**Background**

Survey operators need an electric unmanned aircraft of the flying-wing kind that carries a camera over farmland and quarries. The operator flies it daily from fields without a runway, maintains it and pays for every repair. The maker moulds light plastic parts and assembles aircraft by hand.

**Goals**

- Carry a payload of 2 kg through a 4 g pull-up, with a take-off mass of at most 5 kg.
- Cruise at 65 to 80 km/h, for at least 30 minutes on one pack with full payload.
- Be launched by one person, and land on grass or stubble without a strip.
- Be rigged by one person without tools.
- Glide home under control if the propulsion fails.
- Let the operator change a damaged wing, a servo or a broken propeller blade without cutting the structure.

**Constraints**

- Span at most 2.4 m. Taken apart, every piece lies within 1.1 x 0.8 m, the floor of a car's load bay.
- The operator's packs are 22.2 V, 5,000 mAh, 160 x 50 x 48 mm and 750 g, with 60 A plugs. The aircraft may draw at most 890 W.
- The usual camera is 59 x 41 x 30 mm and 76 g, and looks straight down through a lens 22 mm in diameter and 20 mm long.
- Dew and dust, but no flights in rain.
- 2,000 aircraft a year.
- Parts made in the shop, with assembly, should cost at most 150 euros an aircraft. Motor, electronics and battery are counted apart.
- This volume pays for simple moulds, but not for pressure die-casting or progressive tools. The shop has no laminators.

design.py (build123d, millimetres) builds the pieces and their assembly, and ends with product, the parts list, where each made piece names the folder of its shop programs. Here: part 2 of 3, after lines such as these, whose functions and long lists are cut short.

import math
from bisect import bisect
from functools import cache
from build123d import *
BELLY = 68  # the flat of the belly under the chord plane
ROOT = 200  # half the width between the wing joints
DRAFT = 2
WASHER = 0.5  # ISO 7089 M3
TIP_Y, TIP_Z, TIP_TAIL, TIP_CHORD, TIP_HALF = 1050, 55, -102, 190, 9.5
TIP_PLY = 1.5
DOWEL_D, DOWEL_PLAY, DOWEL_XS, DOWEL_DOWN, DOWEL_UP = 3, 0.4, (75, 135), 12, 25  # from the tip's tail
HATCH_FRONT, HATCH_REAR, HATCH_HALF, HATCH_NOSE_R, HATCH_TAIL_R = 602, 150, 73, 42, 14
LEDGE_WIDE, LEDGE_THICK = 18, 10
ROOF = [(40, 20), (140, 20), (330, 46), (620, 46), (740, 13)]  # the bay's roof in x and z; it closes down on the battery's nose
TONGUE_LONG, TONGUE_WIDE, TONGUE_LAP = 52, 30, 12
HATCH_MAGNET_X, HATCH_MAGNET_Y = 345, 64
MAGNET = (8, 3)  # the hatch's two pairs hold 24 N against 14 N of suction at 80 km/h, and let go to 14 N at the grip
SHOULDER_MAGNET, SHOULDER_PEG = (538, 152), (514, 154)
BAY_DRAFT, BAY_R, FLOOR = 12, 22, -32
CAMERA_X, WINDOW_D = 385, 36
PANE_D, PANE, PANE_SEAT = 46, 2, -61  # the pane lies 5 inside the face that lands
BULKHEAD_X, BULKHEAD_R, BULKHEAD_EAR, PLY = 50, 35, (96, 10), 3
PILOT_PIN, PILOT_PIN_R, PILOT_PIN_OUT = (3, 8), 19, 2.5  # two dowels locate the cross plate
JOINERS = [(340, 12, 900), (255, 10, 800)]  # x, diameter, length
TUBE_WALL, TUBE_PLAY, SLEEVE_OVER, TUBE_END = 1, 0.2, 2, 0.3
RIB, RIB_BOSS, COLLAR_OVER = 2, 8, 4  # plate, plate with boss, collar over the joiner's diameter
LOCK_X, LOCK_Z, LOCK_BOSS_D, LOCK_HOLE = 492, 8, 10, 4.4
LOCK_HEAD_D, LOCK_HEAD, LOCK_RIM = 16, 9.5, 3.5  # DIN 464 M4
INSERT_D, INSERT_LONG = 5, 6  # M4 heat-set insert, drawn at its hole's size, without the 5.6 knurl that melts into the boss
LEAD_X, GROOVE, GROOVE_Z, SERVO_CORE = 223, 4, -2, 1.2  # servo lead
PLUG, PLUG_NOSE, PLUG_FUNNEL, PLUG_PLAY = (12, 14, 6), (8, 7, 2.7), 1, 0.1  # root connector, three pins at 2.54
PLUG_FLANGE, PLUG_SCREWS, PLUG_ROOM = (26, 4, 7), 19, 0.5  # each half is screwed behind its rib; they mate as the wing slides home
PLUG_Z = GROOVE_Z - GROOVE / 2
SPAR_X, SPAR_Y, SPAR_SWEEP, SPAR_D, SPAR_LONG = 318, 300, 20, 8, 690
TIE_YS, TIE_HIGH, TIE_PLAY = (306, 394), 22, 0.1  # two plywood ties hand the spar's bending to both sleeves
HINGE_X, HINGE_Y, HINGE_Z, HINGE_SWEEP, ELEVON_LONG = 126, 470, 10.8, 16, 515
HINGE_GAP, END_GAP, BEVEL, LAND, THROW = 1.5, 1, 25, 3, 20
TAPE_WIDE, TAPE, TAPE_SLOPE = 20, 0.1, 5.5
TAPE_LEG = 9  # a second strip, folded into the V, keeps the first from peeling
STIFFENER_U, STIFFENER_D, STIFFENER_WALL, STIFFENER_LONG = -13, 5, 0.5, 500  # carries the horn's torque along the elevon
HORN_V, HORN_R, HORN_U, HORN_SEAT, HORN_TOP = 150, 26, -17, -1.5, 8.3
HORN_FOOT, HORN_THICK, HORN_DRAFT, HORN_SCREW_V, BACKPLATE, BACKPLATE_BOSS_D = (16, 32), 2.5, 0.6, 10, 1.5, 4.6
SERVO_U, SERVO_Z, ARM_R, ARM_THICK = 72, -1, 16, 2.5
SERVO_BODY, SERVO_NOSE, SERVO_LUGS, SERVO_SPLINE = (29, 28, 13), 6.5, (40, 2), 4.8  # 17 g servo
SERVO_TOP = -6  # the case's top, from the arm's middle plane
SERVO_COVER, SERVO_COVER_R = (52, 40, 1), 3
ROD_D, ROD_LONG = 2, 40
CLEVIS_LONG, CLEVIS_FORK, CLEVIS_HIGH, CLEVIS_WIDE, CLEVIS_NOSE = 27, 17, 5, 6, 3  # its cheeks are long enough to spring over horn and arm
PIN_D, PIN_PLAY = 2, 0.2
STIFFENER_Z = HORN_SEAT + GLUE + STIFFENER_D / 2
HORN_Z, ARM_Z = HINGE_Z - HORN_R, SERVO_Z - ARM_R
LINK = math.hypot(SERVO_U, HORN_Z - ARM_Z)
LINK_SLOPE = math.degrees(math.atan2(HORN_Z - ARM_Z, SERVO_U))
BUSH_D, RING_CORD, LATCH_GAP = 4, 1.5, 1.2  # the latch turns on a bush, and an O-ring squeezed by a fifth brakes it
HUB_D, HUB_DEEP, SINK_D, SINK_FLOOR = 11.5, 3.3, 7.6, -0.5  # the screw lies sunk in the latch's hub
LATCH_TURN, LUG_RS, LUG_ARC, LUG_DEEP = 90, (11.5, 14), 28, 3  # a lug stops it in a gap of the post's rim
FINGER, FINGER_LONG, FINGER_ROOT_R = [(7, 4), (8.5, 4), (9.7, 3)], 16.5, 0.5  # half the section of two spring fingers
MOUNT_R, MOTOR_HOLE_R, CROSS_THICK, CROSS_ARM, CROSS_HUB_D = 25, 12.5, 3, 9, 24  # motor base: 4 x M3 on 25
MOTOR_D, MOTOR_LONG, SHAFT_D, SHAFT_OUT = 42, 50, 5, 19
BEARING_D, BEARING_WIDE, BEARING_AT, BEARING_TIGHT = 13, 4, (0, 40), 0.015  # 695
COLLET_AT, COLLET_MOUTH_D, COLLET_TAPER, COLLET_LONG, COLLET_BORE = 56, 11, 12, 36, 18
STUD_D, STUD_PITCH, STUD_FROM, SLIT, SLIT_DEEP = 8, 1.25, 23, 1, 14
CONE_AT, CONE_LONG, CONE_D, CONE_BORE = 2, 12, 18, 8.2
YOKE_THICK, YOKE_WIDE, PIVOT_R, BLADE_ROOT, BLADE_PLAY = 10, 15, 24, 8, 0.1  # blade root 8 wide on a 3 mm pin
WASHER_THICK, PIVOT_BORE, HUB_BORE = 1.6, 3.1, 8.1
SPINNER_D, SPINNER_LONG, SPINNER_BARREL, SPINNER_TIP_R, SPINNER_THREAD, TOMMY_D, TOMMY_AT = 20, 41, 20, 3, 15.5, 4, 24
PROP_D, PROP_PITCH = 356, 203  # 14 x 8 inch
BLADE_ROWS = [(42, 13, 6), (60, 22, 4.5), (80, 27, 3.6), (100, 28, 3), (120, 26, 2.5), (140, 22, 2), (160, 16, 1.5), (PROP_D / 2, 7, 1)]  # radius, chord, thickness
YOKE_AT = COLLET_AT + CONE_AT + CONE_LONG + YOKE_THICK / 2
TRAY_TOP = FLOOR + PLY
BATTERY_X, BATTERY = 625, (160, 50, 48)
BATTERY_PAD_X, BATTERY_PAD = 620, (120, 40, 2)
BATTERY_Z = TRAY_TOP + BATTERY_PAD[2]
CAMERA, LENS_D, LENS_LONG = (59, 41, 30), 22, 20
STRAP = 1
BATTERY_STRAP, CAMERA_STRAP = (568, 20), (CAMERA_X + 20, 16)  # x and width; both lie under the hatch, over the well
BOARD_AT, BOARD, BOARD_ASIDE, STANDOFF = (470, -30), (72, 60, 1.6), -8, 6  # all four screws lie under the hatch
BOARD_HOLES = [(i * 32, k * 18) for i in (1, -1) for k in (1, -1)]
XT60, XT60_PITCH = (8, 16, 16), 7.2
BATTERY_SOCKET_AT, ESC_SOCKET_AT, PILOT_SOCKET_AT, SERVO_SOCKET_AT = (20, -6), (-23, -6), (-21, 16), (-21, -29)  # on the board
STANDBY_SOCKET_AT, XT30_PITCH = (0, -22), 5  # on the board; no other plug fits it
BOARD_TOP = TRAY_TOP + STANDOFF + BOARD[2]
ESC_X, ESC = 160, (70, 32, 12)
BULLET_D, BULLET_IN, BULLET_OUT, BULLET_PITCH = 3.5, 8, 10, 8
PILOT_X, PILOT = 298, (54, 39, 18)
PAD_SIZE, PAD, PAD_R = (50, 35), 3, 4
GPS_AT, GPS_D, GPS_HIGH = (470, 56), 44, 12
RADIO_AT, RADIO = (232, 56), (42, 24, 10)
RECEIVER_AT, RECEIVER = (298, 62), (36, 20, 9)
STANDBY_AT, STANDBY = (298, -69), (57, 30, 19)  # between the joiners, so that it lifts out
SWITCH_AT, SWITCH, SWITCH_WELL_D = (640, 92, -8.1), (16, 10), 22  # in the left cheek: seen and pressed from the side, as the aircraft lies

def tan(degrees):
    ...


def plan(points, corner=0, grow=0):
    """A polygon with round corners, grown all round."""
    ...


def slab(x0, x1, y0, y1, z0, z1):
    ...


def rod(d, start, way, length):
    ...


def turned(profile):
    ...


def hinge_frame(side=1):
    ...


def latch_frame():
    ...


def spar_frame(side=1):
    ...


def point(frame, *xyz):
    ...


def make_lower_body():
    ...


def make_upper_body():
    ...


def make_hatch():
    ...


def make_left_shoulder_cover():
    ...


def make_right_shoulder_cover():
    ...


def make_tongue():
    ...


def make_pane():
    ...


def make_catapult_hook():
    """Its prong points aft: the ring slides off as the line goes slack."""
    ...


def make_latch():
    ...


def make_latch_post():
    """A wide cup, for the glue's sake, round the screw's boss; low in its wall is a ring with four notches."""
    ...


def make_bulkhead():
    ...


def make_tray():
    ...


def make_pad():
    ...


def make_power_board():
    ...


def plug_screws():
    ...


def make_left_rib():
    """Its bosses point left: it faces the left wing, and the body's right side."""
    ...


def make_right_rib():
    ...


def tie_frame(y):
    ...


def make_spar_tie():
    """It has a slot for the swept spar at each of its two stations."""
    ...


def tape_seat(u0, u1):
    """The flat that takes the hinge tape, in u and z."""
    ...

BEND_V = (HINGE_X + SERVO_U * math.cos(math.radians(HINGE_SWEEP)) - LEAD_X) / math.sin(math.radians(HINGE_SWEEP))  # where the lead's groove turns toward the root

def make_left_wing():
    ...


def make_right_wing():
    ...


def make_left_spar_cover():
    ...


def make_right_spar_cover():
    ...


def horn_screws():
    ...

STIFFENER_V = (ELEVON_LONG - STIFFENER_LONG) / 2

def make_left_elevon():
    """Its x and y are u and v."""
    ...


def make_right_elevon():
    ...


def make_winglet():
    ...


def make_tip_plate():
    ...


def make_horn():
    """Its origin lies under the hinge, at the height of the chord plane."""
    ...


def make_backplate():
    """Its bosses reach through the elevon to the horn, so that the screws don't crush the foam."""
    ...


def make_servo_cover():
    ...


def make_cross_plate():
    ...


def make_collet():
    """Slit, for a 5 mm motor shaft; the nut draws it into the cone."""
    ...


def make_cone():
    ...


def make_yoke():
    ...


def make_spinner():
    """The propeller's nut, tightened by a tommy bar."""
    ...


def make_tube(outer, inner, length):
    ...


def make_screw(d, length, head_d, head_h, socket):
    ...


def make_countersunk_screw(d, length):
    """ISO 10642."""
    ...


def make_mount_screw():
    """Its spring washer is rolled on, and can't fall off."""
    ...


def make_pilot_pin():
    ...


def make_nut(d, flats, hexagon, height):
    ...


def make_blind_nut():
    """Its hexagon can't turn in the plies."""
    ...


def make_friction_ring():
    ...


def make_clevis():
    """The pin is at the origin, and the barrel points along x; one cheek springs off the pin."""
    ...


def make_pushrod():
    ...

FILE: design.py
def make_standoff():
    with BuildPart() as standoff:
        with BuildSketch():
            RegularPolygon(2.75, 6, major_radius=False)
        extrude(amount=STANDOFF)
        add(rod(3, (0, 0, 0), (0, 0, -1), 8))
        add(rod(3, (0, 0, STANDOFF), (0, 0, -1), STANDOFF - 1), mode=Mode.SUBTRACT)
    return standoff.part


def make_bullet():
    return turned([(0, -BULLET_IN), (BULLET_D / 2 - 0.5, -BULLET_IN), (BULLET_D / 2, 0.5 - BULLET_IN), (BULLET_D / 2, 0), (2.5, 0), (2.5, BULLET_OUT), (0, BULLET_OUT)])


def make_insert():
    return turned([(2, 0), (INSERT_D / 2, 0), (INSERT_D / 2, -INSERT_LONG), (2, -INSERT_LONG)])


def make_thumb_screw():
    r, under = LOCK_HEAD_D / 2, LOCK_HEAD - LOCK_RIM
    with BuildPart() as screw:
        add(turned([(0, -16), (2, -16), (2, 0), (4, 0), (4, under), (r, under), (r, LOCK_HEAD), (0, LOCK_HEAD)]))
        with Locations((0, 0, under + LOCK_RIM / 2)), PolarLocations(r + 0.3, 16):
            Cylinder(0.8, LOCK_RIM, mode=Mode.SUBTRACT)
    return screw.part


def make_motor_stator():
    """Base, bearing tube and twelve wound teeth."""
    seat, bore, top = (BEARING_D - BEARING_TIGHT) / 2, BEARING_D / 2 - 1, BEARING_AT[1] + BEARING_WIDE
    with BuildPart() as stator:
        add(turned([(seat, 0), (17, 0), (MOTOR_D / 2, 4), (MOTOR_D / 2, 6), (9, 6), (9, top), (seat, top), (seat, BEARING_AT[1]), (bore, BEARING_AT[1]), (bore, BEARING_WIDE), (seat, BEARING_WIDE)]))
        with BuildSketch(Plane.XY.offset(10)):
            with PolarLocations(12.5, 12):
                Rectangle(8, 4)
            with PolarLocations(16.5, 12):
                Rectangle(2, 7)
            Circle(17.5, mode=Mode.INTERSECT)
        extrude(amount=30)
        with PolarLocations(MOTOR_HOLE_R, 4, 45):
            Cylinder(1.5, 12, mode=Mode.SUBTRACT)
    return stator.part


def make_motor_rotor():
    """Shaft, bell and fourteen magnets."""
    shaft, top, outer = SHAFT_D / 2, BEARING_AT[1] + BEARING_WIDE, MOTOR_D / 2
    with BuildPart() as rotor:
        add(turned([(0, -2), (shaft, -2), (shaft, -0.75), (2, -0.75), (2, 0), (shaft, 0), (shaft, top), (3.6, top), (3.6, top + 1.5), (outer - 1.5, top + 1.5), (outer - 1.5, 7), (outer, 7), (outer, MOTOR_LONG - 4), (outer - 5, MOTOR_LONG), (shaft, MOTOR_LONG), (shaft, MOTOR_LONG + SHAFT_OUT), (0, MOTOR_LONG + SHAFT_OUT)]))
        with BuildSketch(Plane.XY.offset(10)), PolarLocations(18.9, 14):
            Rectangle(2, 6.5)
        extrude(amount=30)
        with Locations((0, 0, MOTOR_LONG - 2)), PolarLocations(11, 5):
            Cylinder(4.2, 6, mode=Mode.SUBTRACT)
    return rotor.part


def make_clip():
    with BuildPart() as clip:
        add(make_tube(9, 4, 0.7))
        add(slab(0, 5, -1.7, 1.7, 0, 1), mode=Mode.SUBTRACT)
    return clip.part


def make_blade():
    """The pivot is at the origin; the heel stops it open, and its back stops it folded."""
    half = YOKE_THICK / 2
    with BuildPart() as blade:
        for r, chord, thick in [(PIVOT_R + 6, BLADE_ROOT - 0.5, BLADE_ROOT - 1)] + BLADE_ROWS:
            with BuildSketch(Plane.YZ.offset(r - PIVOT_R)):
                Ellipse(chord / 2, thick / 2, rotation=-math.degrees(math.atan2(PROP_PITCH, 2 * math.pi * r)))
        loft()
        with BuildSketch(Plane.XZ):
            Circle(half)
            Polygon((-half, -half), (7, -half), (7, half), (0, half), (-half, 0), align=None)
            Circle(PIVOT_BORE / 2, mode=Mode.SUBTRACT)
        extrude(amount=BLADE_ROOT / 2, both=True)
    return blade.part


def make_servo_case():
    """The output points along y, and the arm's middle plane is y = 0."""
    long, high, thick = SERVO_BODY
    with BuildPart() as case:
        with Locations((SERVO_NOSE - long / 2, SERVO_TOP - high / 2)):
            Box(long, high, thick)
        fillet(case.edges().filter_by(Axis.Y), 1)
        with Locations((SERVO_NOSE - long / 2, SERVO_TOP - 8 + SERVO_LUGS[1] / 2)):
            Box(*SERVO_LUGS, thick)
        add(rod(11, (0, SERVO_TOP, 0), (0, 1, 0), 2))
        add([rod(SERVO_SPLINE + 0.06, (0, SERVO_TOP - 10, 0), (0, 1, 0), 13), rod(10.1, (0, SERVO_TOP - 4.05, 0), (0, 1, 0), 3.1)], mode=Mode.SUBTRACT)
    return case.part


def make_servo_output():
    with BuildPart() as output:
        add([rod(SERVO_SPLINE, (0, SERVO_TOP - 9.9, 0), (0, 1, 0), 9.4 - SERVO_TOP), rod(10, (0, SERVO_TOP - 4, 0), (0, 1, 0), 3)])
        add(rod(2, (0, 0, 0), (0, -1, 0), 6), mode=Mode.SUBTRACT)
    return output.part


def make_servo_arm():
    with BuildPart() as arm:
        with BuildSketch(Plane.XZ):
            with Locations((0, -ARM_R / 2)):
                SlotCenterToCenter(ARM_R, 5.5, rotation=90)
            with Locations((0, -ARM_R)):
                Circle((PIN_D + PIN_PLAY) / 2, mode=Mode.SUBTRACT)
        extrude(amount=ARM_THICK / 2, both=True)
        add(rod(8, (0, ARM_THICK / 2, 0), (0, -1, 0), 4.75))
        add([rod(SERVO_SPLINE, (0, -0.5, 0), (0, -1, 0), 4), rod(2.2, (0, -1, 0), (0, 1, 0), 3)], mode=Mode.SUBTRACT)
    return arm.part


def make_case(size, corner=2):
    with BuildPart() as case:
        with BuildSketch():
            RectangleRounded(*size[:2], corner)
        extrude(amount=size[2])
    return case.part


def make_battery():
    with BuildPart() as battery:
        Box(*BATTERY, align=(Align.CENTER, Align.CENTER, Align.MIN))
        fillet(battery.edges().filter_by(Axis.X), 3)
    return battery.part


def make_strap(broad, wide, high):
    """Drawn tight round the load and the tray."""
    with BuildPart() as strap:
        with BuildSketch(Plane.YZ), Locations((0, (high - PLY) / 2)):
            RectangleRounded(wide + 2 * STRAP, high + PLY + 2 * STRAP, STRAP)
            Rectangle(wide, high + PLY, mode=Mode.SUBTRACT)
        extrude(amount=broad / 2, both=True)
    return strap.part


def make_camera():
    with BuildPart() as camera:
        add(make_case(CAMERA, 4))
        Cylinder(LENS_D / 2, LENS_LONG, align=(Align.CENTER, Align.CENTER, Align.MAX))
        with Locations((0, 0, -LENS_LONG)):
            Cylinder(LENS_D / 2 - 2, 3, mode=Mode.SUBTRACT)
    return camera.part


def make_speed_controller():
    with BuildPart() as controller:
        add(make_case(ESC, 3))
        with Locations((-6, 0, ESC[2])), GridLocations(0, 4, 1, 7):
            Box(44, 2, 5, mode=Mode.SUBTRACT)
        add([rod(BULLET_D, (-ESC[0] / 2, k * BULLET_PITCH, ESC[2] / 2), (1, 0, 0), BULLET_IN + 1) for k in (-1, 0, 1)], mode=Mode.SUBTRACT)
    return controller.part


def make_autopilot():
    with BuildPart() as pilot:
        add(make_case(PILOT, 4))
        with Locations((6 - PILOT[0] / 2, 0, PILOT[2])):
            Box(8, 28, 6, mode=Mode.SUBTRACT)
        with Locations((12, 0, PILOT[2])), GridLocations(12, 16, 2, 2):
            Box(4.5, 11, 6, mode=Mode.SUBTRACT)
    return pilot.part


def make_satellite_receiver():
    with BuildPart() as puck:
        Cylinder(GPS_D / 2, GPS_HIGH, align=(Align.CENTER, Align.CENTER, Align.MIN))
        fillet(puck.edges().sort_by(Axis.Z)[-1], 4)
    return puck.part


def make_data_radio():
    with BuildPart() as radio:
        add(make_case(RADIO))
        add(rod(5, (6 - RADIO[0] / 2, 0, 0), (0, 0, 1), 52))
    return radio.part


def make_arming_switch():
    d, long = SWITCH
    return turned([(0, 0), (d / 2, 0), (d / 2, long), (5, long), (5, long + 2), (0, long + 2)])


def xt60_plan(grow):
    """XT60: the chamfered end, at -y, is minus."""
    x, y = XT60[0] / 2 + grow, XT60[1] / 2 + grow
    return plan([(-x, y), (x, y), (x, 2.5 - y), (x - 2.5, -y), (2.5 - x, -y), (-x, 2.5 - y)])


def make_xt60_socket():
    with BuildPart() as socket:
        extrude(xt60_plan(0), XT60[2])
        extrude(Pos(0, 0, XT60[2] / 2) * xt60_plan(-0.8), XT60[2], mode=Mode.SUBTRACT)
    return socket.part


def make_xt60_plug():
    with BuildPart() as plug:
        extrude(xt60_plan(0), XT60[2] / 2)
        extrude(xt60_plan(-0.8), -XT60[2] / 2)
    return plug.part


def connector_half():
    """Its face lies in the root's plane, y = 0, and its flange behind the rib."""
    with BuildPart() as half:
        with BuildSketch(Plane.XZ):
            RectangleRounded(PLUG[0], PLUG[2], 1)
        extrude(amount=-PLUG[1])
        with BuildSketch(Plane.XZ.offset(-RIB)):
            RectangleRounded(PLUG_FLANGE[0], PLUG_FLANGE[2], 2)
            with GridLocations(PLUG_SCREWS, 0, 2, 1):
                Circle(1, mode=Mode.SUBTRACT)
        extrude(amount=-PLUG_FLANGE[1])
    return half.part


def make_servo_plug():
    with BuildPart() as plug:
        add(connector_half())
        Box(*PLUG_NOSE, align=(Align.CENTER, Align.MAX, Align.CENTER))
        chamfer(plug.edges().group_by(Axis.Y)[0], PLUG_FUNNEL / 2)
    return plug.part


def make_servo_socket():
    with BuildPart() as socket:
        add(connector_half())
        Box(*[size + 2 * PLUG_PLAY for size in PLUG_NOSE], align=(Align.CENTER, Align.MIN, Align.CENTER), mode=Mode.SUBTRACT)
        chamfer(socket.faces().sort_by(Axis.Y)[0].inner_wires()[0].edges(), PLUG_FUNNEL)
    return socket.part


def make_hinge_tape():
    """One strip on the skin and one folded into the V, stuck together in the gap."""
    half, gap, land, foot = TAPE_WIDE / 2 - 0.2, HINGE_GAP / 2, HINGE_Z - LAND, HINGE_Z - TAPE_LEG
    skin = tape_seat(-half, half)
    rear, front = tape_seat(-gap, gap)
    fold = [(-gap - (land - foot) * tan(BEVEL), foot), (-gap, land), rear, front, (gap + TAPE_LEG * tan(DRAFT), foot)]
    inside = [(u - math.copysign(TAPE, u), z - TAPE * (z > land)) for u, z in fold]
    with BuildPart() as tape:
        with BuildSketch(Plane.XZ):
            Polygon(*skin, *[(u, z + TAPE) for u, z in skin[::-1]], align=None)
            Polygon(*inside, *fold[::-1], align=None)
        extrude(amount=ELEVON_LONG / 2, both=True)
    return tape.part


def make_outer_ring():
    outer = BEARING_D / 2
    return turned([(outer, 0), (outer, BEARING_WIDE), (5.5, BEARING_WIDE), (5.5, BEARING_WIDE - 0.3), (3.83, BEARING_WIDE - 0.3), (3.83, 0.3), (5.5, 0.3), (5.5, 0)])


# ================================================================ places
AIRFRAME = Pos(0, 0, BELLY)
MOTOR = AIRFRAME * Plane((BULKHEAD_X, 0, 0), x_dir=(0, 1, 0), z_dir=(-1, 0, 0)).location
MOTOR_BASE = MOTOR * Pos(0, 0, CROSS_THICK)
HUB = MOTOR * Pos(0, 0, YOKE_AT)
BLADES = [HUB * Rot(0, 0, turn) * Pos(PIVOT_R, 0) for turn in (0, 180)]
MOUNTS = [MOTOR * Rot(0, 0, 45 + 90 * k) for k in range(4)]
PIVOT = AIRFRAME * latch_frame()
ON_BOARD = AIRFRAME * Pos(*BOARD_AT, BOARD_TOP)
SIDES = (1, -1)
HINGE = {side: AIRFRAME * hinge_frame(side) for side in SIDES}
HORN = {side: HINGE[side] * Pos(0, side * HORN_V) for side in SIDES}
SERVO = {side: HINGE[side] * Pos(SERVO_U, side * HORN_V, SERVO_Z) for side in SIDES}
HANDED = {1: Rot(0, 0, 0), -1: Rot(180, 0, 0)}
LINKAGE = {side: HORN[side] * Pos(0, 0, HORN_Z) * Rot(0, LINK_SLOPE, 0) for side in SIDES}
ROD_ENDS = [at for side in SIDES for at in (LINKAGE[side], LINKAGE[side] * Pos(LINK, 0) * Rot(0, 0, 180))]
OUTWARD = {side: Rot(-90 * side, 0, 0) for side in SIDES}
TIP = {side: AIRFRAME * Pos(TIP_TAIL, side * TIP_Y, TIP_Z) for side in SIDES}
LEDGE_Z = ROOF[2][1] + LEDGE_THICK
TONGUE_X = HATCH_FRONT - LEDGE_WIDE + TONGUE_LAP - TONGUE_LONG / 2

if __name__ == "__main__":
    (front_x, front_d, front_long), (rear_x, rear_d, rear_long) = JOINERS
    front_joiner, rear_joiner = [make_tube(d, d - 2 * TUBE_WALL, length) for _, d, length in JOINERS]
    front_sleeve, rear_sleeve = [make_tube(d + SLEEVE_OVER, d + TUBE_PLAY, length / 2 + TUBE_END - ROOT - RIB_BOSS) for _, d, length in JOINERS]
    spar, dowel = make_tube(SPAR_D, SPAR_D - 2 * TUBE_WALL, SPAR_LONG), make_tube(DOWEL_D, 0, DOWEL_DOWN + 2 * TIP_PLY + DOWEL_UP)
    left_rib, right_rib, tip_plate, winglet, bulkhead = make_left_rib(), make_right_rib(), make_tip_plate(), make_winglet(), make_bulkhead()
    horn, backplate, clevis, pushrod, servo_cover, tape = make_horn(), make_backplate(), make_clevis(), make_pushrod(), make_servo_cover(), make_hinge_tape()
    servo_case, servo_output, servo_arm, servo_plug, servo_socket = make_servo_case(), make_servo_output(), make_servo_arm(), make_servo_plug(), make_servo_socket()
    magnet, tie, stiffener = make_tube(MAGNET[0], 0, MAGNET[1]), make_spar_tie(), make_tube(STIFFENER_D, STIFFENER_D - 2 * STIFFENER_WALL, STIFFENER_LONG)
    insert, pilot_pin, standoff, bullet = make_insert(), make_pilot_pin(), make_standoff(), make_bullet()
    inner_ring, outer_ring, blade, thumb_screw, blind_nut = make_tube(7.6, SHAFT_D, BEARING_WIDE), make_outer_ring(), make_blade(), make_thumb_screw(), make_blind_nut()
    mount_screw, blade_screw, board_screw = make_mount_screw(), make_screw(3, 20, 5.5, 3, 2.5), make_screw(3, 6, 5.6, 2.4, 0)
    horn_screw, arm_screw, motor_screw, plug_screw = make_screw(2.2, 9.5, 4.2, 1.8, 0), make_screw(2, 6, 4, 1.6, 0), make_countersunk_screw(3, 8), make_countersunk_screw(2, 6)
    washer, lock_nut, jam_nut = make_tube(7, 3.2, WASHER), make_nut(3, 5.5, 2.4, 4), make_nut(2, 4, 1.6, 1.6)

    assembly = Compound(children=[
        AIRFRAME * make_lower_body(),  # Lower body-1
        AIRFRAME * make_upper_body(),  # Upper body-1
        AIRFRAME * make_hatch(),  # Hatch-1
        AIRFRAME * make_left_shoulder_cover(),  # Left shoulder cover-1
        AIRFRAME * make_right_shoulder_cover(),  # Right shoulder cover-1
        AIRFRAME * Pos(TONGUE_X, 0, ROOF[2][1] - PLY) * make_tongue(),  # Hatch tongue-1
        *[AIRFRAME * Pos(HATCH_MAGNET_X, s * HATCH_MAGNET_Y, LEDGE_Z + z) * magnet for z in (-MAGNET[1], 0) for s in SIDES],  # Hatch magnet
        *[AIRFRAME * Pos(SHOULDER_MAGNET[0], s * SHOULDER_MAGNET[1], z) * magnet for z in (-MAGNET[1], 0) for s in SIDES],  # Cover magnet
        PIVOT * make_latch_post(),  # Latch post-1
        PIVOT * make_latch(),  # Latch-1
        PIVOT * Pos(0, 0, SINK_FLOOR + LATCH_GAP / 2) * make_friction_ring(),  # Friction ring-1
        PIVOT * Pos(0, 0, -HUB_DEEP) * make_tube(BUSH_D, 3.1, HUB_DEEP + SINK_FLOOR + LATCH_GAP),  # Latch bush-1
        PIVOT * Pos(0, 0, SINK_FLOOR + LATCH_GAP) * washer,  # Washer-1
        PIVOT * Pos(0, 0, SINK_FLOOR + LATCH_GAP + WASHER) * make_screw(2.9, 13, 5.5, 2.4, 0),  # Latch screw-1
        AIRFRAME * Pos(CAMERA_X, 0, PANE_SEAT - PANE) * make_pane(),  # Camera pane-1
        AIRFRAME * Plane.XZ.offset(-CROSS_THICK / 2).location * make_catapult_hook(),  # Catapult hook-1
        AIRFRAME * make_left_wing(),  # Left wing-1
        AIRFRAME * make_right_wing(),  # Right wing-1
        AIRFRAME * make_left_spar_cover(),  # Left spar cover-1
        AIRFRAME * make_right_spar_cover(),  # Right spar cover-1
        *[AIRFRAME * Pos(0, s * ROOT) * left_rib for s in SIDES],  # Left rib
        *[AIRFRAME * Pos(0, -s * ROOT) * right_rib for s in SIDES],  # Right rib
        *[AIRFRAME * Pos(LOCK_X, s * (ROOT + RIB_BOSS), LOCK_Z) * OUTWARD[s] * insert for s in SIDES],  # Insert
        *[AIRFRAME * Pos(LOCK_X, s * (ROOT - RIB_BOSS), LOCK_Z) * OUTWARD[-s] * thumb_screw for s in SIDES],  # Wing screw
        AIRFRAME * Pos(front_x, -front_long / 2) * OUTWARD[1] * front_joiner,  # Front joiner-1
        AIRFRAME * Pos(rear_x, -rear_long / 2) * OUTWARD[1] * rear_joiner,  # Rear joiner-1
        *[AIRFRAME * Pos(front_x, s * (ROOT + RIB_BOSS)) * OUTWARD[s] * front_sleeve for s in SIDES],  # Front sleeve
        *[AIRFRAME * Pos(rear_x, s * (ROOT + RIB_BOSS)) * OUTWARD[s] * rear_sleeve for s in SIDES],  # Rear sleeve
        *[AIRFRAME * spar_frame(s) * OUTWARD[s] * spar for s in SIDES],  # Spar
        *[AIRFRAME * tie_frame(s * y) * tie for s in SIDES for y in TIE_YS],  # Spar tie
        *[TIP[s] * Pos(0, 0, z) * tip_plate for s in SIDES for z in (0, TIP_PLY)],  # Tip plate
        *[TIP[s] * Pos(x, 0, -DOWEL_DOWN) * dowel for s in SIDES for x in DOWEL_XS],  # Winglet dowel
        *[TIP[s] * Pos(0, 0, 2 * TIP_PLY) * winglet for s in SIDES],  # Winglet
        HINGE[1] * make_left_elevon(),  # Left elevon-1
        HINGE[-1] * make_right_elevon(),  # Right elevon-1
        *[HINGE[s] * Pos(STIFFENER_U, s * STIFFENER_V, STIFFENER_Z) * OUTWARD[s] * stiffener for s in SIDES],  # Elevon stiffener
        *[HINGE[s] * Pos(0, s * ELEVON_LONG / 2) * tape for s in SIDES],  # Hinge tape
        *[HORN[s] * horn for s in SIDES],  # Horn
        *[HORN[s] * backplate for s in SIDES],  # Backplate
        *[HORN[s] * Pos(u, v, HORN_SEAT - HORN_THICK + HORN_SCREW_V * tan(HORN_DRAFT)) * Rot(180, 0, 0) * horn_screw for s in SIDES for u, v in horn_screws()],  # Horn screw
        *[SERVO[s] * HANDED[s] * servo_case for s in SIDES],  # Servo case
        *[SERVO[s] * HANDED[s] * servo_output for s in SIDES],  # Servo output
        *[SERVO[s] * Rot(0, 0, 90 - 90 * s) * servo_arm for s in SIDES],  # Servo arm
        *[SERVO[s] * OUTWARD[s] * Pos(0, 0, ARM_THICK / 2) * arm_screw for s in SIDES],  # Arm screw
        *[LINKAGE[s] * Pos((LINK + ROD_LONG) / 2, 0) * Rot(0, 90, 0) * pushrod for s in SIDES],  # Pushrod
        *[at * clevis for at in ROD_ENDS],  # Clevis
        *[at * Pos(CLEVIS_LONG - CLEVIS_NOSE, 0) * Rot(0, 90, 0) * jam_nut for at in ROD_ENDS],  # Jam nut
        *[SERVO[s] * Pos(SERVO_NOSE - SERVO_BODY[0] / 2, s * (SERVO_TOP + 1 - SERVO_COVER[1] / 2), -SERVO_BODY[2] / 2 - SERVO_COVER[2]) * servo_cover for s in SIDES],  # Servo cover
        *[AIRFRAME * Pos(LEAD_X, s * ROOT, PLUG_Z) * HANDED[s] * servo_plug for s in SIDES],  # Servo plug
        *[AIRFRAME * Pos(LEAD_X, s * ROOT, PLUG_Z) * HANDED[-s] * servo_socket for s in SIDES],  # Servo socket
        *[AIRFRAME * Pos(x, s * (ROOT + k * 0.06), PLUG_Z) * OUTWARD[-k * s] * plug_screw for s in SIDES for k in (1, -1) for x in plug_screws()],  # Connector screw
        *[MOTOR * Pos(0, 0, -k * PLY) * bulkhead for k in (1, 2)],  # Bulkhead
        *[at * Pos(MOUNT_R, 0, -2 * PLY) * Rot(180, 0, 0) * blind_nut for at in MOUNTS],  # Blind nut
        *[at * Pos(PILOT_PIN_R, 0, PILOT_PIN_OUT - PILOT_PIN[1]) * pilot_pin for at in MOUNTS[::2]],  # Motor dowel
        MOTOR * make_cross_plate(),  # Cross plate-1
        *[at * Pos(MOUNT_R, 0, CROSS_THICK) * mount_screw for at in MOUNTS],  # Mount screw
        *[at * Pos(MOTOR_HOLE_R, 0) * Rot(180, 0, 0) * motor_screw for at in MOUNTS],  # Motor screw
        MOTOR_BASE * make_motor_stator(),  # Motor stator-1
        MOTOR_BASE * make_motor_rotor(),  # Motor rotor-1
        *[MOTOR_BASE * Pos(0, 0, z) * outer_ring for z in BEARING_AT],  # Bearing outer ring
        *[MOTOR_BASE * Pos(0, 0, z) * inner_ring for z in BEARING_AT],  # Bearing inner ring
        MOTOR_BASE * Pos(0, 0, -0.7) * make_clip(),  # Shaft clip-1
        MOTOR * Pos(0, 0, COLLET_AT) * make_collet(),  # Collet-1
        MOTOR * Pos(0, 0, COLLET_AT + CONE_AT) * make_cone(),  # Collet cone-1
        HUB * make_yoke(),  # Yoke-1
        HUB * Pos(0, 0, YOKE_THICK / 2) * make_tube(16, 8.4, WASHER_THICK),  # Hub washer-1
        HUB * Pos(0, 0, YOKE_THICK / 2 + WASHER_THICK) * make_spinner(),  # Spinner nut-1
        *[at * blade for at in BLADES],  # Blade
        *[at * OUTWARD[1] * Pos(0, 0, YOKE_WIDE / 2) * blade_screw for at in BLADES],  # Blade screw
        *[at * OUTWARD[-1] * Pos(0, 0, YOKE_WIDE / 2) * lock_nut for at in BLADES],  # Lock nut
        AIRFRAME * Pos(0, 0, FLOOR) * make_tray(),  # Tray-1
        AIRFRAME * Pos(BATTERY_PAD_X, 0, TRAY_TOP) * make_case(BATTERY_PAD, 4),  # Battery pad-1
        AIRFRAME * Pos(BATTERY_X, 0, BATTERY_Z) * make_battery(),  # Battery-1
        AIRFRAME * Pos(BATTERY_STRAP[0], 0, TRAY_TOP) * make_strap(BATTERY_STRAP[1], BATTERY[1], BATTERY[2] + BATTERY_PAD[2]),  # Battery strap-1
        AIRFRAME * Pos(CAMERA_X, 0, TRAY_TOP) * make_camera(),  # Camera-1
        AIRFRAME * Pos(CAMERA_STRAP[0], 0, TRAY_TOP) * make_strap(CAMERA_STRAP[1], *CAMERA[1:]),  # Camera strap-1
        ON_BOARD * Pos(0, 0, -BOARD[2]) * make_power_board(),  # Power board-1
        *[ON_BOARD * Pos(x, y, -BOARD[2] - STANDOFF) * standoff for x, y in BOARD_HOLES],  # Standoff
        *[ON_BOARD * Pos(x, y) * washer for x, y in BOARD_HOLES],  # Spring washer
        *[ON_BOARD * Pos(x, y, WASHER) * board_screw for x, y in BOARD_HOLES],  # Board screw
        *[ON_BOARD * Pos(x, y, FLOOR - BOARD_TOP) * Rot(180, 0, 0) * lock_nut for x, y in BOARD_HOLES],  # Lock nut
        ON_BOARD * Pos(*BATTERY_SOCKET_AT) * make_xt60_socket(),  # Battery socket-1
        ON_BOARD * Pos(*BATTERY_SOCKET_AT, XT60[2]) * make_xt60_plug(),  # Battery plug-1
        ON_BOARD * Pos(*ESC_SOCKET_AT, XT60[2] / 2) * Rot(0, 180, 0) * make_xt60_plug(),  # Controller socket-1
        ON_BOARD * Pos(*ESC_SOCKET_AT, 1.5 * XT60[2]) * Rot(0, 180, 0) * make_xt60_socket(),  # Controller plug-1
        *[AIRFRAME * Pos(ESC_X - ESC[0] / 2, k * BULLET_PITCH, FLOOR + ESC[2] / 2) * Rot(0, -90, 0) * bullet for k in (-1, 0, 1)],  # Phase plug
        AIRFRAME * Pos(ESC_X, 0, FLOOR) * make_speed_controller(),  # Speed controller-1
        AIRFRAME * Pos(PILOT_X, 0, TRAY_TOP) * make_pad(),  # Autopilot pad-1
        AIRFRAME * Pos(PILOT_X, 0, TRAY_TOP + PAD) * make_autopilot(),  # Autopilot-1
        AIRFRAME * Pos(*GPS_AT, TRAY_TOP) * make_satellite_receiver(),  # Satellite receiver-1
        AIRFRAME * Pos(*RADIO_AT, FLOOR) * make_data_radio(),  # Data radio-1
        AIRFRAME * Pos(*RECEIVER_AT, FLOOR) * make_case(RECEIVER),  # Control receiver-1
        AIRFRAME * Pos(*STANDBY_AT, FLOOR) * make_case(STANDBY),  # Standby battery-1
        AIRFRAME * Pos(*SWITCH_AT) * OUTWARD[1] * make_arming_switch(),  # Arming switch-1
    ])

    def xyz(frame, *place):
        return [round(v, 4) for v in point(frame, *place)]

    def way(frame, *direction):
        return [round(v, 6) for v in point(frame, *direction) - frame.position]

    def copies(piece, *numbers):
        return [f"{piece}-{n}" for n in numbers]

    def put(what, source=None, travel=0, **more):
        return {"put": [what] if isinstance(what, str) else what, **({"from": source, "travel": travel} if source else {}), **more}

    def foam(folder):
        return {"folder": folder, "material": "foam", "finish": "#25272d plastic"}  # black EPO bead foam of 30 kg/m3, moulded in a steam chest

    def made(folder, material, finish, **more):
        return {"folder": folder, "material": material, "finish": finish, **more}

    def bought(name, grams, material="ABS", finish="black plastic", **more):
        return {"bought": name, "grams": grams, "material": material, "finish": finish, **more}

    def carbon(name, part):
        return bought(f"carbon fibre {name}", round(part.volume / 1000 * 1.55, 1), "carbon fibre")

    def thread(male, d, pitch, start, end):
        return {"male": male, "d": d, "pitch": pitch, "from": list(start), "to": list(end)}

    def lead(d, colour, *stations):
        """Each station is a place in the airframe and the lead's direction there."""
        return {"d": d, "finish": f"{colour} rubber", "through": [["airframe", xyz(AIRFRAME, *place), list(direction)] for place, direction in stations]}

    UP, DOWN, FORE, AFT = [0, 0, 1], [0, 0, -1], [1, 0, 0], [-1, 0, 0]
    PIVOT_UP = way(PIVOT, 0, 0, 1)
    HANDS = [(1, 1, "left", "Left"), (-1, 2, "right", "Right")]  # side, copy number, names
    SERVO_NAME = "17 g metal gear servo, 4.8 to 6 V, 0.3 N m, 0.14 s per 60 deg"
    MOTOR_NAME = "brushless outrunner motor 3530, 520 rpm/V, 22.2 V, 40 A, 55 A peak"
    XT60_NAME = "XT60 connector, 60 A"
    LEAD_PLUG_NAME = "self-aligning wing connector with flange, 3 floating pins at 2.54, keyed, 3 A"
    PLUG_THREADS = [thread(False, 2, 0.4, (x - LEAD_X, RIB, 0), (x - LEAD_X, RIB + PLUG_FLANGE[1], 0)) for x in plug_screws()]

    def wing_joins(s, n, hand, Hand):
        wing, cover, rib, body_rib = f"{Hand} wing-1", f"{Hand} spar cover-1", f"{Hand} rib-1", f"{'Right' if s > 0 else 'Left'} rib-2"
        plate, sole = copies("Tip plate", 2 * n - 1, 2 * n)
        glued = [(wing, other) for other in (cover, rib, plate, f"Front sleeve-{n}", f"Rear sleeve-{n}", f"Spar-{n}", f"Hinge tape-{n}")]
        glued += [(wing, f"Servo case-{n}"), (wing, f"Servo cover-{n}")]  # on tape that peels off for a change of servo
        glued += [(cover, other) for other in (rib, f"Front sleeve-{n}", f"Rear sleeve-{n}", f"Spar-{n}")]
        glued += [(tie, other) for tie in copies("Spar tie", 2 * n - 1, 2 * n) for other in (wing, cover, f"Front sleeve-{n}", f"Rear sleeve-{n}", f"Spar-{n}")]
        glued += [(pin, other) for pin in copies("Winglet dowel", 2 * n - 1, 2 * n) for other in (wing, f"Winglet-{n}")]
        glued += [(plate, sole), (sole, f"Winglet-{n}"), *[(f"{piece}-{n}", f"{Hand} elevon-1") for piece in ("Hinge tape", "Backplate", "Elevon stiffener")]]
        glued += [(body_rib, "Lower body-1"), (body_rib, "Upper body-1"), (f"Hatch magnet-{n}", "Upper body-1"), (f"Hatch magnet-{n + 2}", "Hatch-1")]
        glued += [(f"Cover magnet-{n}", "Lower body-1"), (f"Cover magnet-{n + 2}", f"{Hand} shoulder cover-1")]
        pressed = [(f"Insert-{n}", rib)]  # knurled, and melted in
        pressed += [(f"Servo arm-{n}", f"Servo output-{n}")]  # a spline
        return [[*two, "glue"] for two in glued] + [[*two, "press"] for two in pressed] + [[*copies(piece, n, n + 2), "magnet"] for piece in ("Hatch magnet", "Cover magnet")]

    def wing_joints(s, n, hand, Hand):
        axis = way(HINGE[s], 0, 1, 0)
        return [
            {"name": f"{hand} elevon", "type": "hinge", "on": "airframe", "moves": f"{hand} elevon", "at": xyz(HORN[s], 0, 0, HINGE_Z), "axis": axis, "range": [-THROW, THROW], "flexes": f"Hinge tape-{n}"},
            {"name": f"{hand} servo", "type": "hinge", "on": "airframe", "moves": f"{hand} servo arm", "at": xyz(SERVO[s], 0, s * SERVO_TOP, 0), "axis": axis},
            {"name": f"{hand} pushrod", "type": "hinge", "on": f"{hand} servo arm", "moves": f"{hand} pushrod", "at": xyz(SERVO[s], 0, 0, -ARM_R), "axis": axis},
        ]

    def wing_steps(s, n, hand, Hand):
        outward, inward, along_rod = way(HINGE[s], 0, s, 0), [0, -s, 0], {k: way(LINKAGE[s], k, 0, 0) for k in (-1, 1)}
        return [
            {"group": f"{hand} rib", "steps": [put(f"{Hand} rib-1"), put(f"Insert-{n}", [0, s, 0], 10)]},
            {"group": f"{hand} spar frame", "steps": [
                put(f"Spar-{n}"),
                put(f"Spar tie-{2 * n}", way(spar_frame(s), 0, -s, 0), 110),
                put(f"Spar tie-{2 * n - 1}", way(spar_frame(s), 0, -s, 0), 15),
                put([f"Front sleeve-{n}", f"Rear sleeve-{n}"], inward, 160),
            ]},
            {"group": f"{hand} linkage", "steps": [put(f"Pushrod-{n}"), *[put(f"{piece}-{end}", along_rod[k], 12) for end, k in ((2 * n - 1, -1), (2 * n, 1)) for piece in ("Jam nut", "Clevis")]]},
            {"group": f"{hand} servo", "steps": [put([f"Servo case-{n}", f"Servo output-{n}"]), put(f"Servo arm-{n}", outward, 10), put(f"Arm screw-{n}", outward, 10)]},
            {"group": f"{hand} wing", "steps": [
                put(f"{Hand} wing-1"),
                put(f"@{hand} spar frame", DOWN, 35),
                put(f"{Hand} spar cover-1", DOWN, 35),
                put(f"@{hand} rib", inward, 20),
                put(f"Hinge tape-{n}", way(HINGE[s], -0.3, 0, 1), 25),
                put(f"{Hand} elevon-1", way(HINGE[s], -1, 0, -0.3), 30),
                put(f"Elevon stiffener-{n}", DOWN, 15),
                put(f"Backplate-{n}", UP, 20),
                put(f"Horn-{n}", DOWN, 15),
                put(copies("Horn screw", 2 * n - 1, 2 * n), DOWN, 25),
                put(f"@{hand} servo", DOWN, 30),
                put(f"Servo plug-{n}", path=[[0, s * (RIB + PLUG_NOSE[1] + 1), 0], [0, 0, -30]]),
                put(copies("Connector screw", 4 * n - 3, 4 * n - 2), inward, 10),
                put(f"@{hand} linkage", DOWN, 15),  # each clevis is sprung open, and snaps shut through its hole
                put(f"Servo cover-{n}", DOWN, 25),
                put(copies("Winglet dowel", 2 * n - 1, 2 * n), UP, 20),
                put(f"Tip plate-{2 * n - 1}", UP, 35),
                put(f"Tip plate-{2 * n}", UP, 35),
                put(f"Winglet-{n}", UP, 35),
            ]},
            {"group": f"{hand} shoulder cover", "steps": [put(f"{Hand} shoulder cover-1"), put(f"Cover magnet-{n + 2}", DOWN, 10)]},
            put(f"@{hand} wing", [0, s, 0], front_long / 2 - ROOT + 10),
            put(f"Wing screw-{n}", path=[[0, -s * 17, 0], [0, 0, 50]]),
            put(f"@{hand} shoulder cover", UP, 50),
        ]

    def body_rib_steps(s, n, hand, Hand):
        return [
            {"group": f"{hand} body rib", "steps": [put(f"{'Right' if s > 0 else 'Left'} rib-2"), put(f"Servo socket-{n}", [0, -s, 0], 10), put(copies("Connector screw", 4 * n - 1, 4 * n), [0, s, 0], 10)]},
            put(f"@{hand} body rib", [0, s, 0], 20),
        ]

    pilot_top, header_x, esc_z = TRAY_TOP + PAD + PILOT[2] - 3, PILOT_X + 6 - PILOT[0] / 2, FLOOR + ESC[2] / 2
    esc_front, esc_rear, plug_top = ESC_X + ESC[0] / 2, ESC_X - ESC[0] / 2, BOARD_TOP + 1.5 * XT60[2]

    def power_leads(pole, colour):
        """From the battery to its plug, and from the controller's plug to the controller."""
        (in_x, y), (out_x, _) = [(BOARD_AT[0] + x, BOARD_AT[1] + y + pole * XT60_PITCH / 2) for x, y in (BATTERY_SOCKET_AT, ESC_SOCKET_AT)]
        return [
            lead(4.2, colour, ((BATTERY_X - BATTERY[0] / 2, 4 * pole - 14, 10), AFT), ((in_x + 20, y + 6, plug_top + 22), (-1, -0.4, 0)), ((in_x, y, plug_top), DOWN)),
            lead(4.2, colour, ((out_x, y, plug_top), UP), ((out_x - 20, y, plug_top + 20), AFT), ((out_x - 100, y - 8, esc_z), AFT), ((PILOT_X - 25, y - 8, esc_z), AFT), ((esc_front, 4 * pole - 5, esc_z), AFT)),
        ]

    def servo_leads(s, k, colour):
        """One core, from the autopilot to the root connector and from there to the servo."""
        outward, frame, aside = way(HINGE[s], 0, s, 0), hinge_frame(s), k * SERVO_CORE
        x, u, bend_y = LEAD_X + aside, SERVO_U + aside, point(hinge_frame(), SERVO_U, BEND_V).Y
        return [
            lead(SERVO_CORE, colour, ((header_x + aside, s * 10, pilot_top), UP), ((rear_x, s * 18, 12 + aside), (-1, s * 0.5, 0)), ((x, s * 80, PLUG_Z), (0, s, 0)), ((x, s * (ROOT - PLUG[1]), PLUG_Z), (0, s, 0))),
            lead(SERVO_CORE, colour, ((x, s * (ROOT + PLUG[1]), PLUG_Z), (0, s, 0)), ((x, s * (bend_y - 3), PLUG_Z), (0, s, 0)), (point(frame, u, s * (BEND_V + 3), PLUG_Z), outward), (point(frame, u, s * (HORN_V + SERVO_TOP - SERVO_BODY[1]), PLUG_Z), outward)),
        ]

    def on_board(at, height):
        return (BOARD_AT[0] + at[0], BOARD_AT[1] + at[1], BOARD_TOP + height)

    def finger(number, turn):
        """A spring finger of the latch, which bends inward about its root."""
        side, (inner, half), outer = math.cos(math.radians(turn)), FINGER[0], FINGER[-1][0]
        xs = sorted([side * (inner - 0.5), side * (outer + 0.5)])
        return {"name": f"latch finger {number}", "of": "Latch-1", "box": [[xs[0], -half - 0.5, -FINGER_LONG - 0.5], [xs[1], half + 0.5, -FINGER_ROOT_R]], "at": xyz(PIVOT, side * (inner + outer) / 2, 0, -FINGER_ROOT_R), "axis": way(PIVOT, 0, side, 0), "range": [0, 2.7]}

    product = {
        "name": "Skywalker X8 flying wing",
        "yearly": 2000,
        "pieces": {
            "Lower body": foam("lower_body"),
            "Upper body": foam("upper_body"),
            "Hatch": foam("hatch"),
            "Left shoulder cover": foam("left_shoulder_cover"),
            "Right shoulder cover": foam("right_shoulder_cover"),
            "Left wing": foam("left_wing"),
            "Right wing": foam("right_wing"),
            "Left spar cover": foam("left_spar_cover"),
            "Right spar cover": foam("right_spar_cover"),
            "Left elevon": foam("left_elevon"),
            "Right elevon": foam("right_elevon"),
            "Winglet": foam("winglet"),
            "Left rib": made("left_rib", "ASA", "black plastic"),
            "Right rib": made("right_rib", "ASA", "black plastic"),
            "Latch": made("latch", "PA6", "#c8343c plastic"),
            "Latch post": made("latch_post", "ASA", "black plastic"),
            "Horn": made("horn", "PA6", "black plastic"),
            "Backplate": made("backplate", "PA6", "#25272d plastic"),
            "Servo cover": made("servo_cover", "ABS", "black plastic"),
            "Autopilot pad": made("autopilot_pad", "foam", "grey plastic"),
            "Tip plate": made("tip_plate", "plywood", "maple"),
            "Hatch tongue": made("hatch_tongue", "plywood", "plywood"),
            "Spar tie": made("spar_tie", "plywood", "plywood"),
            "Camera pane": made("camera_pane", "acrylic", "clear"),
            "Bulkhead": made("bulkhead", "plywood", "plywood"),
            "Tray": made("tray", "plywood", "plywood"),
            "Cross plate": made("cross_plate", "aluminium 6061-T6", "aluminium"),
            "Catapult hook": made("catapult_hook", "aluminium 6061-T6", "aluminium"),
            "Collet": made("collet", "aluminium 7075-T6", "aluminium", threads=[thread(True, STUD_D, STUD_PITCH, (0, 0, STUD_FROM), (0, 0, COLLET_LONG))]),
            "Collet cone": made("collet_cone", "aluminium 6061-T6", "aluminium"),
            "Yoke": made("yoke", "aluminium 6061-T6", "aluminium"),
            "Spinner nut": made("spinner_nut", "aluminium 6061-T6", "aluminium", threads=[thread(False, STUD_D, STUD_PITCH, (0, 0, 0), (0, 0, SPINNER_THREAD))]),
            "Power board": made("power_board", "FR4", "green plastic"),
            "Front joiner": carbon("tube 12 x 10 x 900", front_joiner),
            "Rear joiner": carbon("tube 10 x 8 x 800", rear_joiner),
            "Front sleeve": carbon("sleeve tube 14 x 12.2", front_sleeve),
            "Rear sleeve": carbon("sleeve tube 12 x 10.2", rear_sleeve),
            "Spar": carbon("tube 8 x 6 x 690", spar),
            "Winglet dowel": carbon("rod 3 x 40", dowel),
            "Elevon stiffener": carbon("tube 5 x 4 x 500, roll-wrapped", stiffener),
            "Hinge tape": bought("self-adhesive hinge tape, 20 x 0.1, two strips back to back", 2.8, "PET", "#25272d plastic", flexible=True),
            "Servo case": bought(SERVO_NAME, 15),
            "Servo output": bought(SERVO_NAME, 1.5, "brass C360", "brass", threads=[thread(False, 2, 0.4, (0, -0.5, 0), (0, -6, 0))]),
            "Servo arm": bought("servo arm 16 mm, splined", 0.5, "PA6", "white plastic"),
            "Pushrod": {"bought": "ROD M2x40"},
            "Clevis": bought("nylon snap clevis M2, a clip with its own 2 mm pin", 0.5, "PA6", "white plastic", flexible=True, threads=[thread(False, 2, 0.4, (CLEVIS_LONG - CLEVIS_NOSE, 0, 0), (CLEVIS_FORK - CLEVIS_NOSE, 0, 0))]),
            "Servo plug": bought(LEAD_PLUG_NAME + ", plug", 2, "PA6", threads=PLUG_THREADS),
            "Servo socket": bought(LEAD_PLUG_NAME + ", socket", 2, "PA6", threads=PLUG_THREADS),
            "Motor stator": bought(MOTOR_NAME, 125, "aluminium 6061-T6", "copper", threads=[thread(False, 3, 0.5, *[point(Rot(0, 0, 45 + 90 * k), MOTOR_HOLE_R, 0, z) for z in (0, 6)]) for k in range(4)]),
            "Motor rotor": bought(MOTOR_NAME, 75, "steel C45", "blackened steel"),
            "Bearing outer ring": {"bought": "BEARING 695"},
            "Bearing inner ring": {"bought": "BEARING 695"},
            "Shaft clip": {"bought": "DIN6799 4"},
            "Blade": bought("folding propeller blade 14 x 8 inch, 8 mm root", 11, "PA6-GF30"),
            "Battery": bought("lithium polymer battery 6S, 22.2 V, 5000 mAh, 30C, with balance lead", 750, "PVC", "blue plastic"),
            "Battery pad": bought("self-adhesive hook-and-loop tape, both halves, 120 x 40", 4, "fabric"),
            "Battery strap": bought("hook-and-loop strap 20 x 300", 4, "fabric", "red plastic"),
            "Camera strap": bought("hook-and-loop strap 16 x 200", 2.5, "fabric", "red plastic"),
            "Camera": bought("survey camera, 12 MP, 5 V 2 W", 76, finish="grey plastic"),
            "Battery socket": bought(XT60_NAME + ", board half", 3.5, "PA6", "yellow plastic"),
            "Battery plug": bought(XT60_NAME + ", lead half", 3.5, "PA6", "yellow plastic"),
            "Controller socket": bought(XT60_NAME + ", board half with sleeves", 3.5, "PA6", "yellow plastic"),
            "Controller plug": bought(XT60_NAME + ", lead half with pins", 3.5, "PA6", "yellow plastic"),
            "Phase plug": bought("bullet connector 3.5 mm, 60 A, sleeved", 0.8, "brass C360"),
            "Speed controller": bought("brushless speed controller 60 A, 6S, with brake, low-voltage cut-off and adjustable current limit", 63, "aluminium 6061-T6", "#303440 paint"),
            "Autopilot": bought("flight controller board in its case, with gyros, accelerometers and barometer, 5 V 2 W", 39, finish="white plastic"),
            "Satellite receiver": bought("GNSS receiver with compass, 5 V 0.5 W", 20),
            "Data radio": bought("telemetry radio 900 MHz with antenna, 5 V 1 W", 16),
            "Control receiver": bought("radio control receiver 2.4 GHz, 5 V 0.3 W", 8),
            "Standby battery": bought("lithium polymer battery 3S, 11.1 V, 450 mAh, with XT30 plug and balance lead", 45, "PVC", "blue plastic"),
            "Arming switch": bought("arming push switch with lamp, 3.3 V", 2),
            "Wing screw": bought("nylon thumb screw M4x16, knurled, as DIN 464", 1.4, "PA6", "white plastic", threads=[thread(True, 4, 0.7, (0, 0, 0), (0, 0, -16))]),
            "Blind nut": bought("flanged blind nut M3 with a hexagon body, 5 across flats", 0.9, "steel DC01", "zinc steel", threads=[thread(False, 3, 0.5, (0, 0, 0.8), (0, 0, -5))]),
            "Standoff": bought("brass hexagon standoff M3 x 6, male and female", 1.3, "brass C360", "brass", threads=[thread(True, 3, 0.5, (0, 0, 0), (0, 0, -8)), thread(False, 3, 0.5, (0, 0, STANDOFF), (0, 0, 1))]),
            "Latch bush": bought("brass spacer bush 4 x 3.1 x 4", 0.2, "brass C360", "brass"),
            "Hatch magnet": {"bought": "MAGNET 8x3"},
            "Cover magnet": {"bought": "MAGNET 8x3"},
            "Insert": {"bought": "INSERT M4x6"},
            "Friction ring": {"bought": "ORING 4x1.5"},
            "Washer": {"bought": "ISO7089 M3"},
            "Spring washer": {"bought": "DIN137 M3"},
            "Hub washer": {"bought": "ISO7089 M8"},
            "Lock nut": {"bought": "ISO10511 M3"},
            "Jam nut": {"bought": "ISO4032 M2"},
            "Motor dowel": {"bought": "ISO2338 3x8"},
            "Connector screw": {"bought": "ISO10642 M2x6"},
            "Latch screw": {"bought": "TAPPING 2.9x13"},
            "Horn screw": {"bought": "TAPPING 2.2x9.5"},
            "Arm screw": {"bought": "ISO7045 M2x6"},
            "Board screw": {"bought": "ISO7045 M3x6"},
            "Mount screw": bought("socket screw M3x12 with a captive spring washer, DIN 6900", 1.1, "bolt steel 23MnB4", "blackened steel", threads=[thread(True, 3, 0.5, (0, 0, 0), (0, 0, WASHER - 12))]),
            "Blade screw": bought("propeller pivot screw M3x20, class 12.9, with a plain shank of 13", 1.4, "alloy steel 42CrMo4", "blackened steel", threads=[thread(True, 3, 0.5, (0, 0, -13), (0, 0, -20))]),
            "Motor screw": {"bought": "ISO10642 M3x8"},
        },
        "bodies": {
            "airframe": ["Lower body-1"],
            **{name: parts for s, n, hand, Hand in HANDS for name, parts in (
                (f"{hand} elevon", [f"{Hand} elevon-1", f"Horn-{n}", f"Backplate-{n}", f"Elevon stiffener-{n}", *copies("Horn screw", 2 * n - 1, 2 * n)]),
                (f"{hand} servo arm", [f"Servo output-{n}", f"Servo arm-{n}", f"Arm screw-{n}"]),
                (f"{hand} pushrod", [f"Pushrod-{n}", *copies("Jam nut", 2 * n - 1, 2 * n), *copies("Clevis", 2 * n - 1, 2 * n)]),
            )},
            "propeller": ["Motor rotor-1", "Shaft clip-1", "Collet-1", "Collet cone-1", "Yoke-1", "Hub washer-1", "Spinner nut-1", *[c for piece in ("Bearing inner ring", "Blade screw", "Lock nut") for c in copies(piece, 1, 2)]],
            "blade 1": ["Blade-1"],
            "blade 2": ["Blade-2"],
            "latch": ["Latch-1"],
        },
        "joins": [
            *[join for hand in HANDS for join in wing_joins(*hand)],
            *[["Lower body-1", other, "glue"] for other in ("Upper body-1", "Tray-1", "Bulkhead-1", "Bulkhead-2", "Arming switch-1", "Camera pane-1", "Catapult hook-1")],
            *[["Upper body-1", other, "glue"] for other in ("Bulkhead-1", "Bulkhead-2", "Latch post-1")],
            # the next six units sit on self-adhesive hook-and-loop tape and pull off through the hatch
            *[["Lower body-1", other, "glue"] for other in ("Speed controller-1", "Data radio-1", "Control receiver-1", "Standby battery-1")],
            ["Tray-1", "Satellite receiver-1", "glue"],
            *[["Autopilot pad-1", other, "glue"] for other in ("Tray-1", "Autopilot-1")],
            ["Bulkhead-1", "Bulkhead-2", "glue"],
            ["Hatch-1", "Hatch tongue-1", "glue"],
            ["Tray-1", "Catapult hook-1", "glue"],
            ["Latch screw-1", "Latch post-1", "glue"],  # a drop of epoxy
            *[[part, "Bulkhead-2", "glue"] for part in copies("Blind nut", 1, 2, 3, 4)],
            *[[part, "Bulkhead-1", "glue"] for part in copies("Motor dowel", 1, 2)],
            *[["Battery pad-1", other, "glue"] for other in ("Tray-1", "Battery-1")],  # one half sticks to each; it bears 300 N along the tray, and peels as the pack's tail is lifted
            *[[f"Bearing outer ring-{n}", "Motor stator-1", "press"] for n in (1, 2)],
            *[[f"Bearing inner ring-{n}", "Motor rotor-1", "press"] for n in (1, 2)],  # a close push fit between shoulder and clip
            ["Shaft clip-1", "Motor rotor-1", "snap"],
            ["Collet-1", "Motor rotor-1", "clamp"],  # the spinner nut shuts the slit through the cone
            # the straps close on their own hooks and loops
            *[["Battery strap-1", other, "tie"] for other in ("Battery-1", "Tray-1")],
            *[["Camera strap-1", other, "tie"] for other in ("Camera-1", "Tray-1")],
            *[[f"{which} socket-1", "Power board-1", "solder"] for which in ("Battery", "Controller")],
            # plugs are held by their sprung contacts and pull out by hand
            *[[f"{which} plug-1", f"{which} socket-1", "press"] for which in ("Battery", "Controller")],
            *[[plug, "Speed controller-1", "press"] for plug in copies("Phase plug", 1, 2, 3)],
        ],
        "joints": [
            *[joint for hand in HANDS for joint in wing_joints(*hand)],
            {"name": "propeller", "type": "hinge", "on": "airframe", "moves": "propeller", "at": xyz(MOTOR_BASE, 0, 0, sum(BEARING_AT) / 2), "axis": AFT},
            *[{"name": f"blade {n}", "type": "hinge", "on": "propeller", "moves": f"blade {n}", "at": xyz(at, 0, 0, 0), "axis": way(at, 0, -1, 0), "range": [0, 90], "holds_by": "load"} for n, at in enumerate(BLADES, 1)],
            {"name": "latch", "type": "hinge", "on": "airframe", "moves": "latch", "at": xyz(PIVOT, 0, 0, (SINK_FLOOR - HUB_DEEP) / 2), "axis": PIVOT_UP, "range": [0, LATCH_TURN], "holds_by": ["Latch-1", "Latch post-1"]},
        ],
        "limbs": [finger(1, 0), finger(2, 180)],
        "followers": [{"joint": f"latch finger {n}", "between": [f"latch finger {n}", "Latch post-1"], "toward": -1} for n in (1, 2)],
        "stops": [
            *[{"joint": f"blade {n}", "at": at, "between": [f"Blade-{n}", "Yoke-1"]} for n in (1, 2) for at in (0, 90)],
            *[{"joint": "latch", "at": at, "between": ["Latch-1", "Latch post-1"]} for at in (0, LATCH_TURN)],
        ],
        "loops": [{"between": [f"{hand} pushrod", f"{hand} elevon"], "at": xyz(HORN[s], 0, 0, HORN_Z), "axis": way(HINGE[s], 0, 1, 0)} for s, n, hand, Hand in HANDS],
        "drives": [
            # the servo's stall torque and a third of it, through the linkage's 26 : 16
            *[{"joint": f"{hand} elevon", "by": [f"Servo case-{n}", f"Servo output-{n}"], "rated": 0.16, "peak": 0.48, "speed": 250, "brake": False} for s, n, hand, Hand in HANDS],
            {"joint": "propeller", "by": ["Motor stator-1", "Motor rotor-1"], "rated": 0.7, "peak": 0.98, "speed": 69000, "brake": False},  # unloaded speed; about 9000 rpm with its blades
        ],
        "tools": [{"on": "Tray-1", "at": xyz(AIRFRAME, CAMERA_X, 0, TRAY_TOP), "payload_kg": 2}],
        "balances": True,  # it flies: thrown by its finger pockets, or from a catapult when laden; the motor starts once it has left the hand; it lands on its belly with the blades folded
        "carries": [{"on": ["Tray-1"], "newtons": 80}],  # the payload in a 4 g pull-up
        # 22.2 V, 40 A: battery > XT60 > power board's 75 A fuse and shunt > XT60 > speed controller, on 12 AWG; three 14 AWG phases on bullets to the motor.
        #   The 14 x 8 propeller would take 70 A at full throttle, so the autopilot holds the pack's power to 890 W, and the controller the motor's current to 55 A.
        #   Standing, on a charged pack, that is 77% of throttle, 8700 rpm, 46 A in the motor and 35 A in the fuse; in the climb the motor takes 40 A.
        # A diode from each pack feeds the flight controls; the standby's 11.1 V takes over only when the main pack or its plug fails. Both converters take 9 to 26 V.
        # Both supplies of the flight controls are tapped ahead of the motor's fuse, each through its own, so that the aircraft glides home without its motor:
        # 5 V, 3 A: 2 A fuse and converter > six-wire lead, with the current and voltage signals > autopilot, which feeds
        #   the satellite receiver, the data radio, the control receiver, the arming switch and the camera, each by its own lead.
        # 5.5 V, 3 A: 2 A fuse and converter > two-wire lead > the autopilot's servo rail > root connectors > both servos (1.2 A each, stalled).
        # An electrolytic behind each 2 A fuse damps the converter's input as the pack is plugged in.
        # The servos read their own potentiometers; the motor is sensorless and is braked by its controller, whose lead carries only the throttle signal.
        # The arming switch cuts the throttle and servo signals; pulling the plugs of both packs cuts everything.
        # Against deep discharge the autopilot lands at 3.5 V a cell, and the controller stops the motor at 3.2 V; a flight pack has no cut-out of its own.
        # The leads between the boards and the standby battery's are drawn as one sheath each, without their keyed plugs, and both batteries without their balance leads
        "cables": [
            *power_leads(1, "red"),
            *power_leads(-1, "black"),
            *[lead(3, colour, ((esc_rear - BULLET_OUT, k * BULLET_PITCH, esc_z), AFT), ((BULKHEAD_X + 15, 3.2 * k, -15.5), AFT), ((BULKHEAD_X - CROSS_THICK, 3.2 * k, -15.5), AFT)) for k, colour in ((-1, "black"), (0, "yellow"), (1, "red"))],
            *[core for s in SIDES for k, colour in ((-1, "brown"), (0, "red"), (1, "orange")) for core in servo_leads(s, k, colour)],
            lead(2.4, "white", ((esc_front, 10, esc_z), FORE), ((rear_x - 22, 4, -4), (0.5, 0, 1)), ((rear_x + 3, 0, 12), FORE), ((header_x, 0, pilot_top), DOWN)),
            # the supply leads and the switch's lead lie low and to the sides, out of the battery's way
            lead(2.4, "red", (on_board(PILOT_SOCKET_AT, 0), UP), (on_board(PILOT_SOCKET_AT, 5), UP), ((436, -21, -4), (-1, -0.5, 0)), ((400, -27, -4), (-1, 0, 0.1)), ((front_x, -14, 16), (-1, 0.2, 0)), ((PILOT_X + 18, -11, pilot_top), DOWN)),
            lead(2.8, "red", (on_board(SERVO_SOCKET_AT, 0), UP), (on_board(SERVO_SOCKET_AT, 10), UP), ((430, -59, 3), (-1, 0, 0.1)), ((front_x, -48, 12), (-1, 0.3, 0)), ((290, -14, 14), (-1, 0.8, 0)), ((header_x, -5, pilot_top), DOWN)),
            lead(2.8, "red", (on_board(STANDBY_SOCKET_AT, 0), UP), (on_board(STANDBY_SOCKET_AT, 10), UP), ((446, -76, -12), AFT), ((STANDBY_AT[0] + STANDBY[0] / 2, STANDBY_AT[1], FLOOR + STANDBY[2] / 2), AFT)),
            lead(2, "black", ((GPS_AT[0] - GPS_D / 2, GPS_AT[1], TRAY_TOP + 4), AFT), ((front_x, 22, 14), (-1, -0.5, 0)), ((PILOT_X + 18, 11, pilot_top), DOWN)),
            lead(2, "black", (SWITCH_AT, (0, -1, 0)), ((SWITCH_AT[0], 80, SWITCH_AT[2]), (0, -1, 0)), ((621, 70, -22), (-1, 0.2, -0.5)), ((560, 88, FLOOR + 2), (-1, 0.1, 0)), ((440, 90, FLOOR + 2), AFT), ((390, 50, -6), (-1, -0.9, 0.6)), ((front_x, 12, 20), (-1, -0.4, 0)), ((PILOT_X + 18, 5, pilot_top), DOWN)),
            lead(2, "black", ((CAMERA_X - 22, -5, TRAY_TOP + CAMERA[2]), UP), ((front_x, -5, 16), AFT), ((PILOT_X + 18, -5, pilot_top), DOWN)),
            lead(2, "black", ((RECEIVER_AT[0] + 6, RECEIVER_AT[1], FLOOR + RECEIVER[2]), UP), ((PILOT_X + 6, 34, 10), (0, -1, 0)), ((PILOT_X + 6, 11, pilot_top), DOWN)),
            lead(2, "black", ((RADIO_AT[0] + RADIO[0] / 2, RADIO_AT[1] - 6, FLOOR + 5), FORE), ((280, 40, -4), (0.4, -0.4, 1)), ((294, 20, 18), (0.4, -1, 0)), ((PILOT_X + 6, 5, pilot_top), DOWN)),
        ],
        "order": [
            put("Lower body-1"),
            {"group": "bulkhead", "steps": [put("Bulkhead-1"), put("Bulkhead-2", FORE, 10), put(copies("Blind nut", 1, 2, 3, 4), FORE, 10), put(copies("Motor dowel", 1, 2), AFT, 10)]},
            put("@bulkhead", UP, 80),
            put("Camera pane-1", DOWN, 15),
            {"group": "power board", "steps": [put("Power board-1"), put(["Battery socket-1", "Controller socket-1"], UP, 10)]},  # they are soldered from below
            {"group": "tray", "steps": [
                put("Tray-1"),
                put(copies("Standoff", 1, 2, 3, 4), UP, 12),
                put(copies("Lock nut", 3, 4, 5, 6), DOWN, 10),
                put("@power board", UP, 10),
                put(copies("Spring washer", 1, 2, 3, 4), UP, 20),
                put(copies("Board screw", 1, 2, 3, 4), UP, 20),
                put(["Autopilot pad-1", "Battery pad-1", "Satellite receiver-1"], UP, 30),
                put("Autopilot-1", UP, 30),
            ]},
            put("@tray", UP, 80),
            put("Catapult hook-1", DOWN, 45),
            put(["Speed controller-1", "Data radio-1", "Control receiver-1", "Controller plug-1", *copies("Cover magnet", 1, 2)], UP, 80),
            put("Upper body-1", UP, 60),
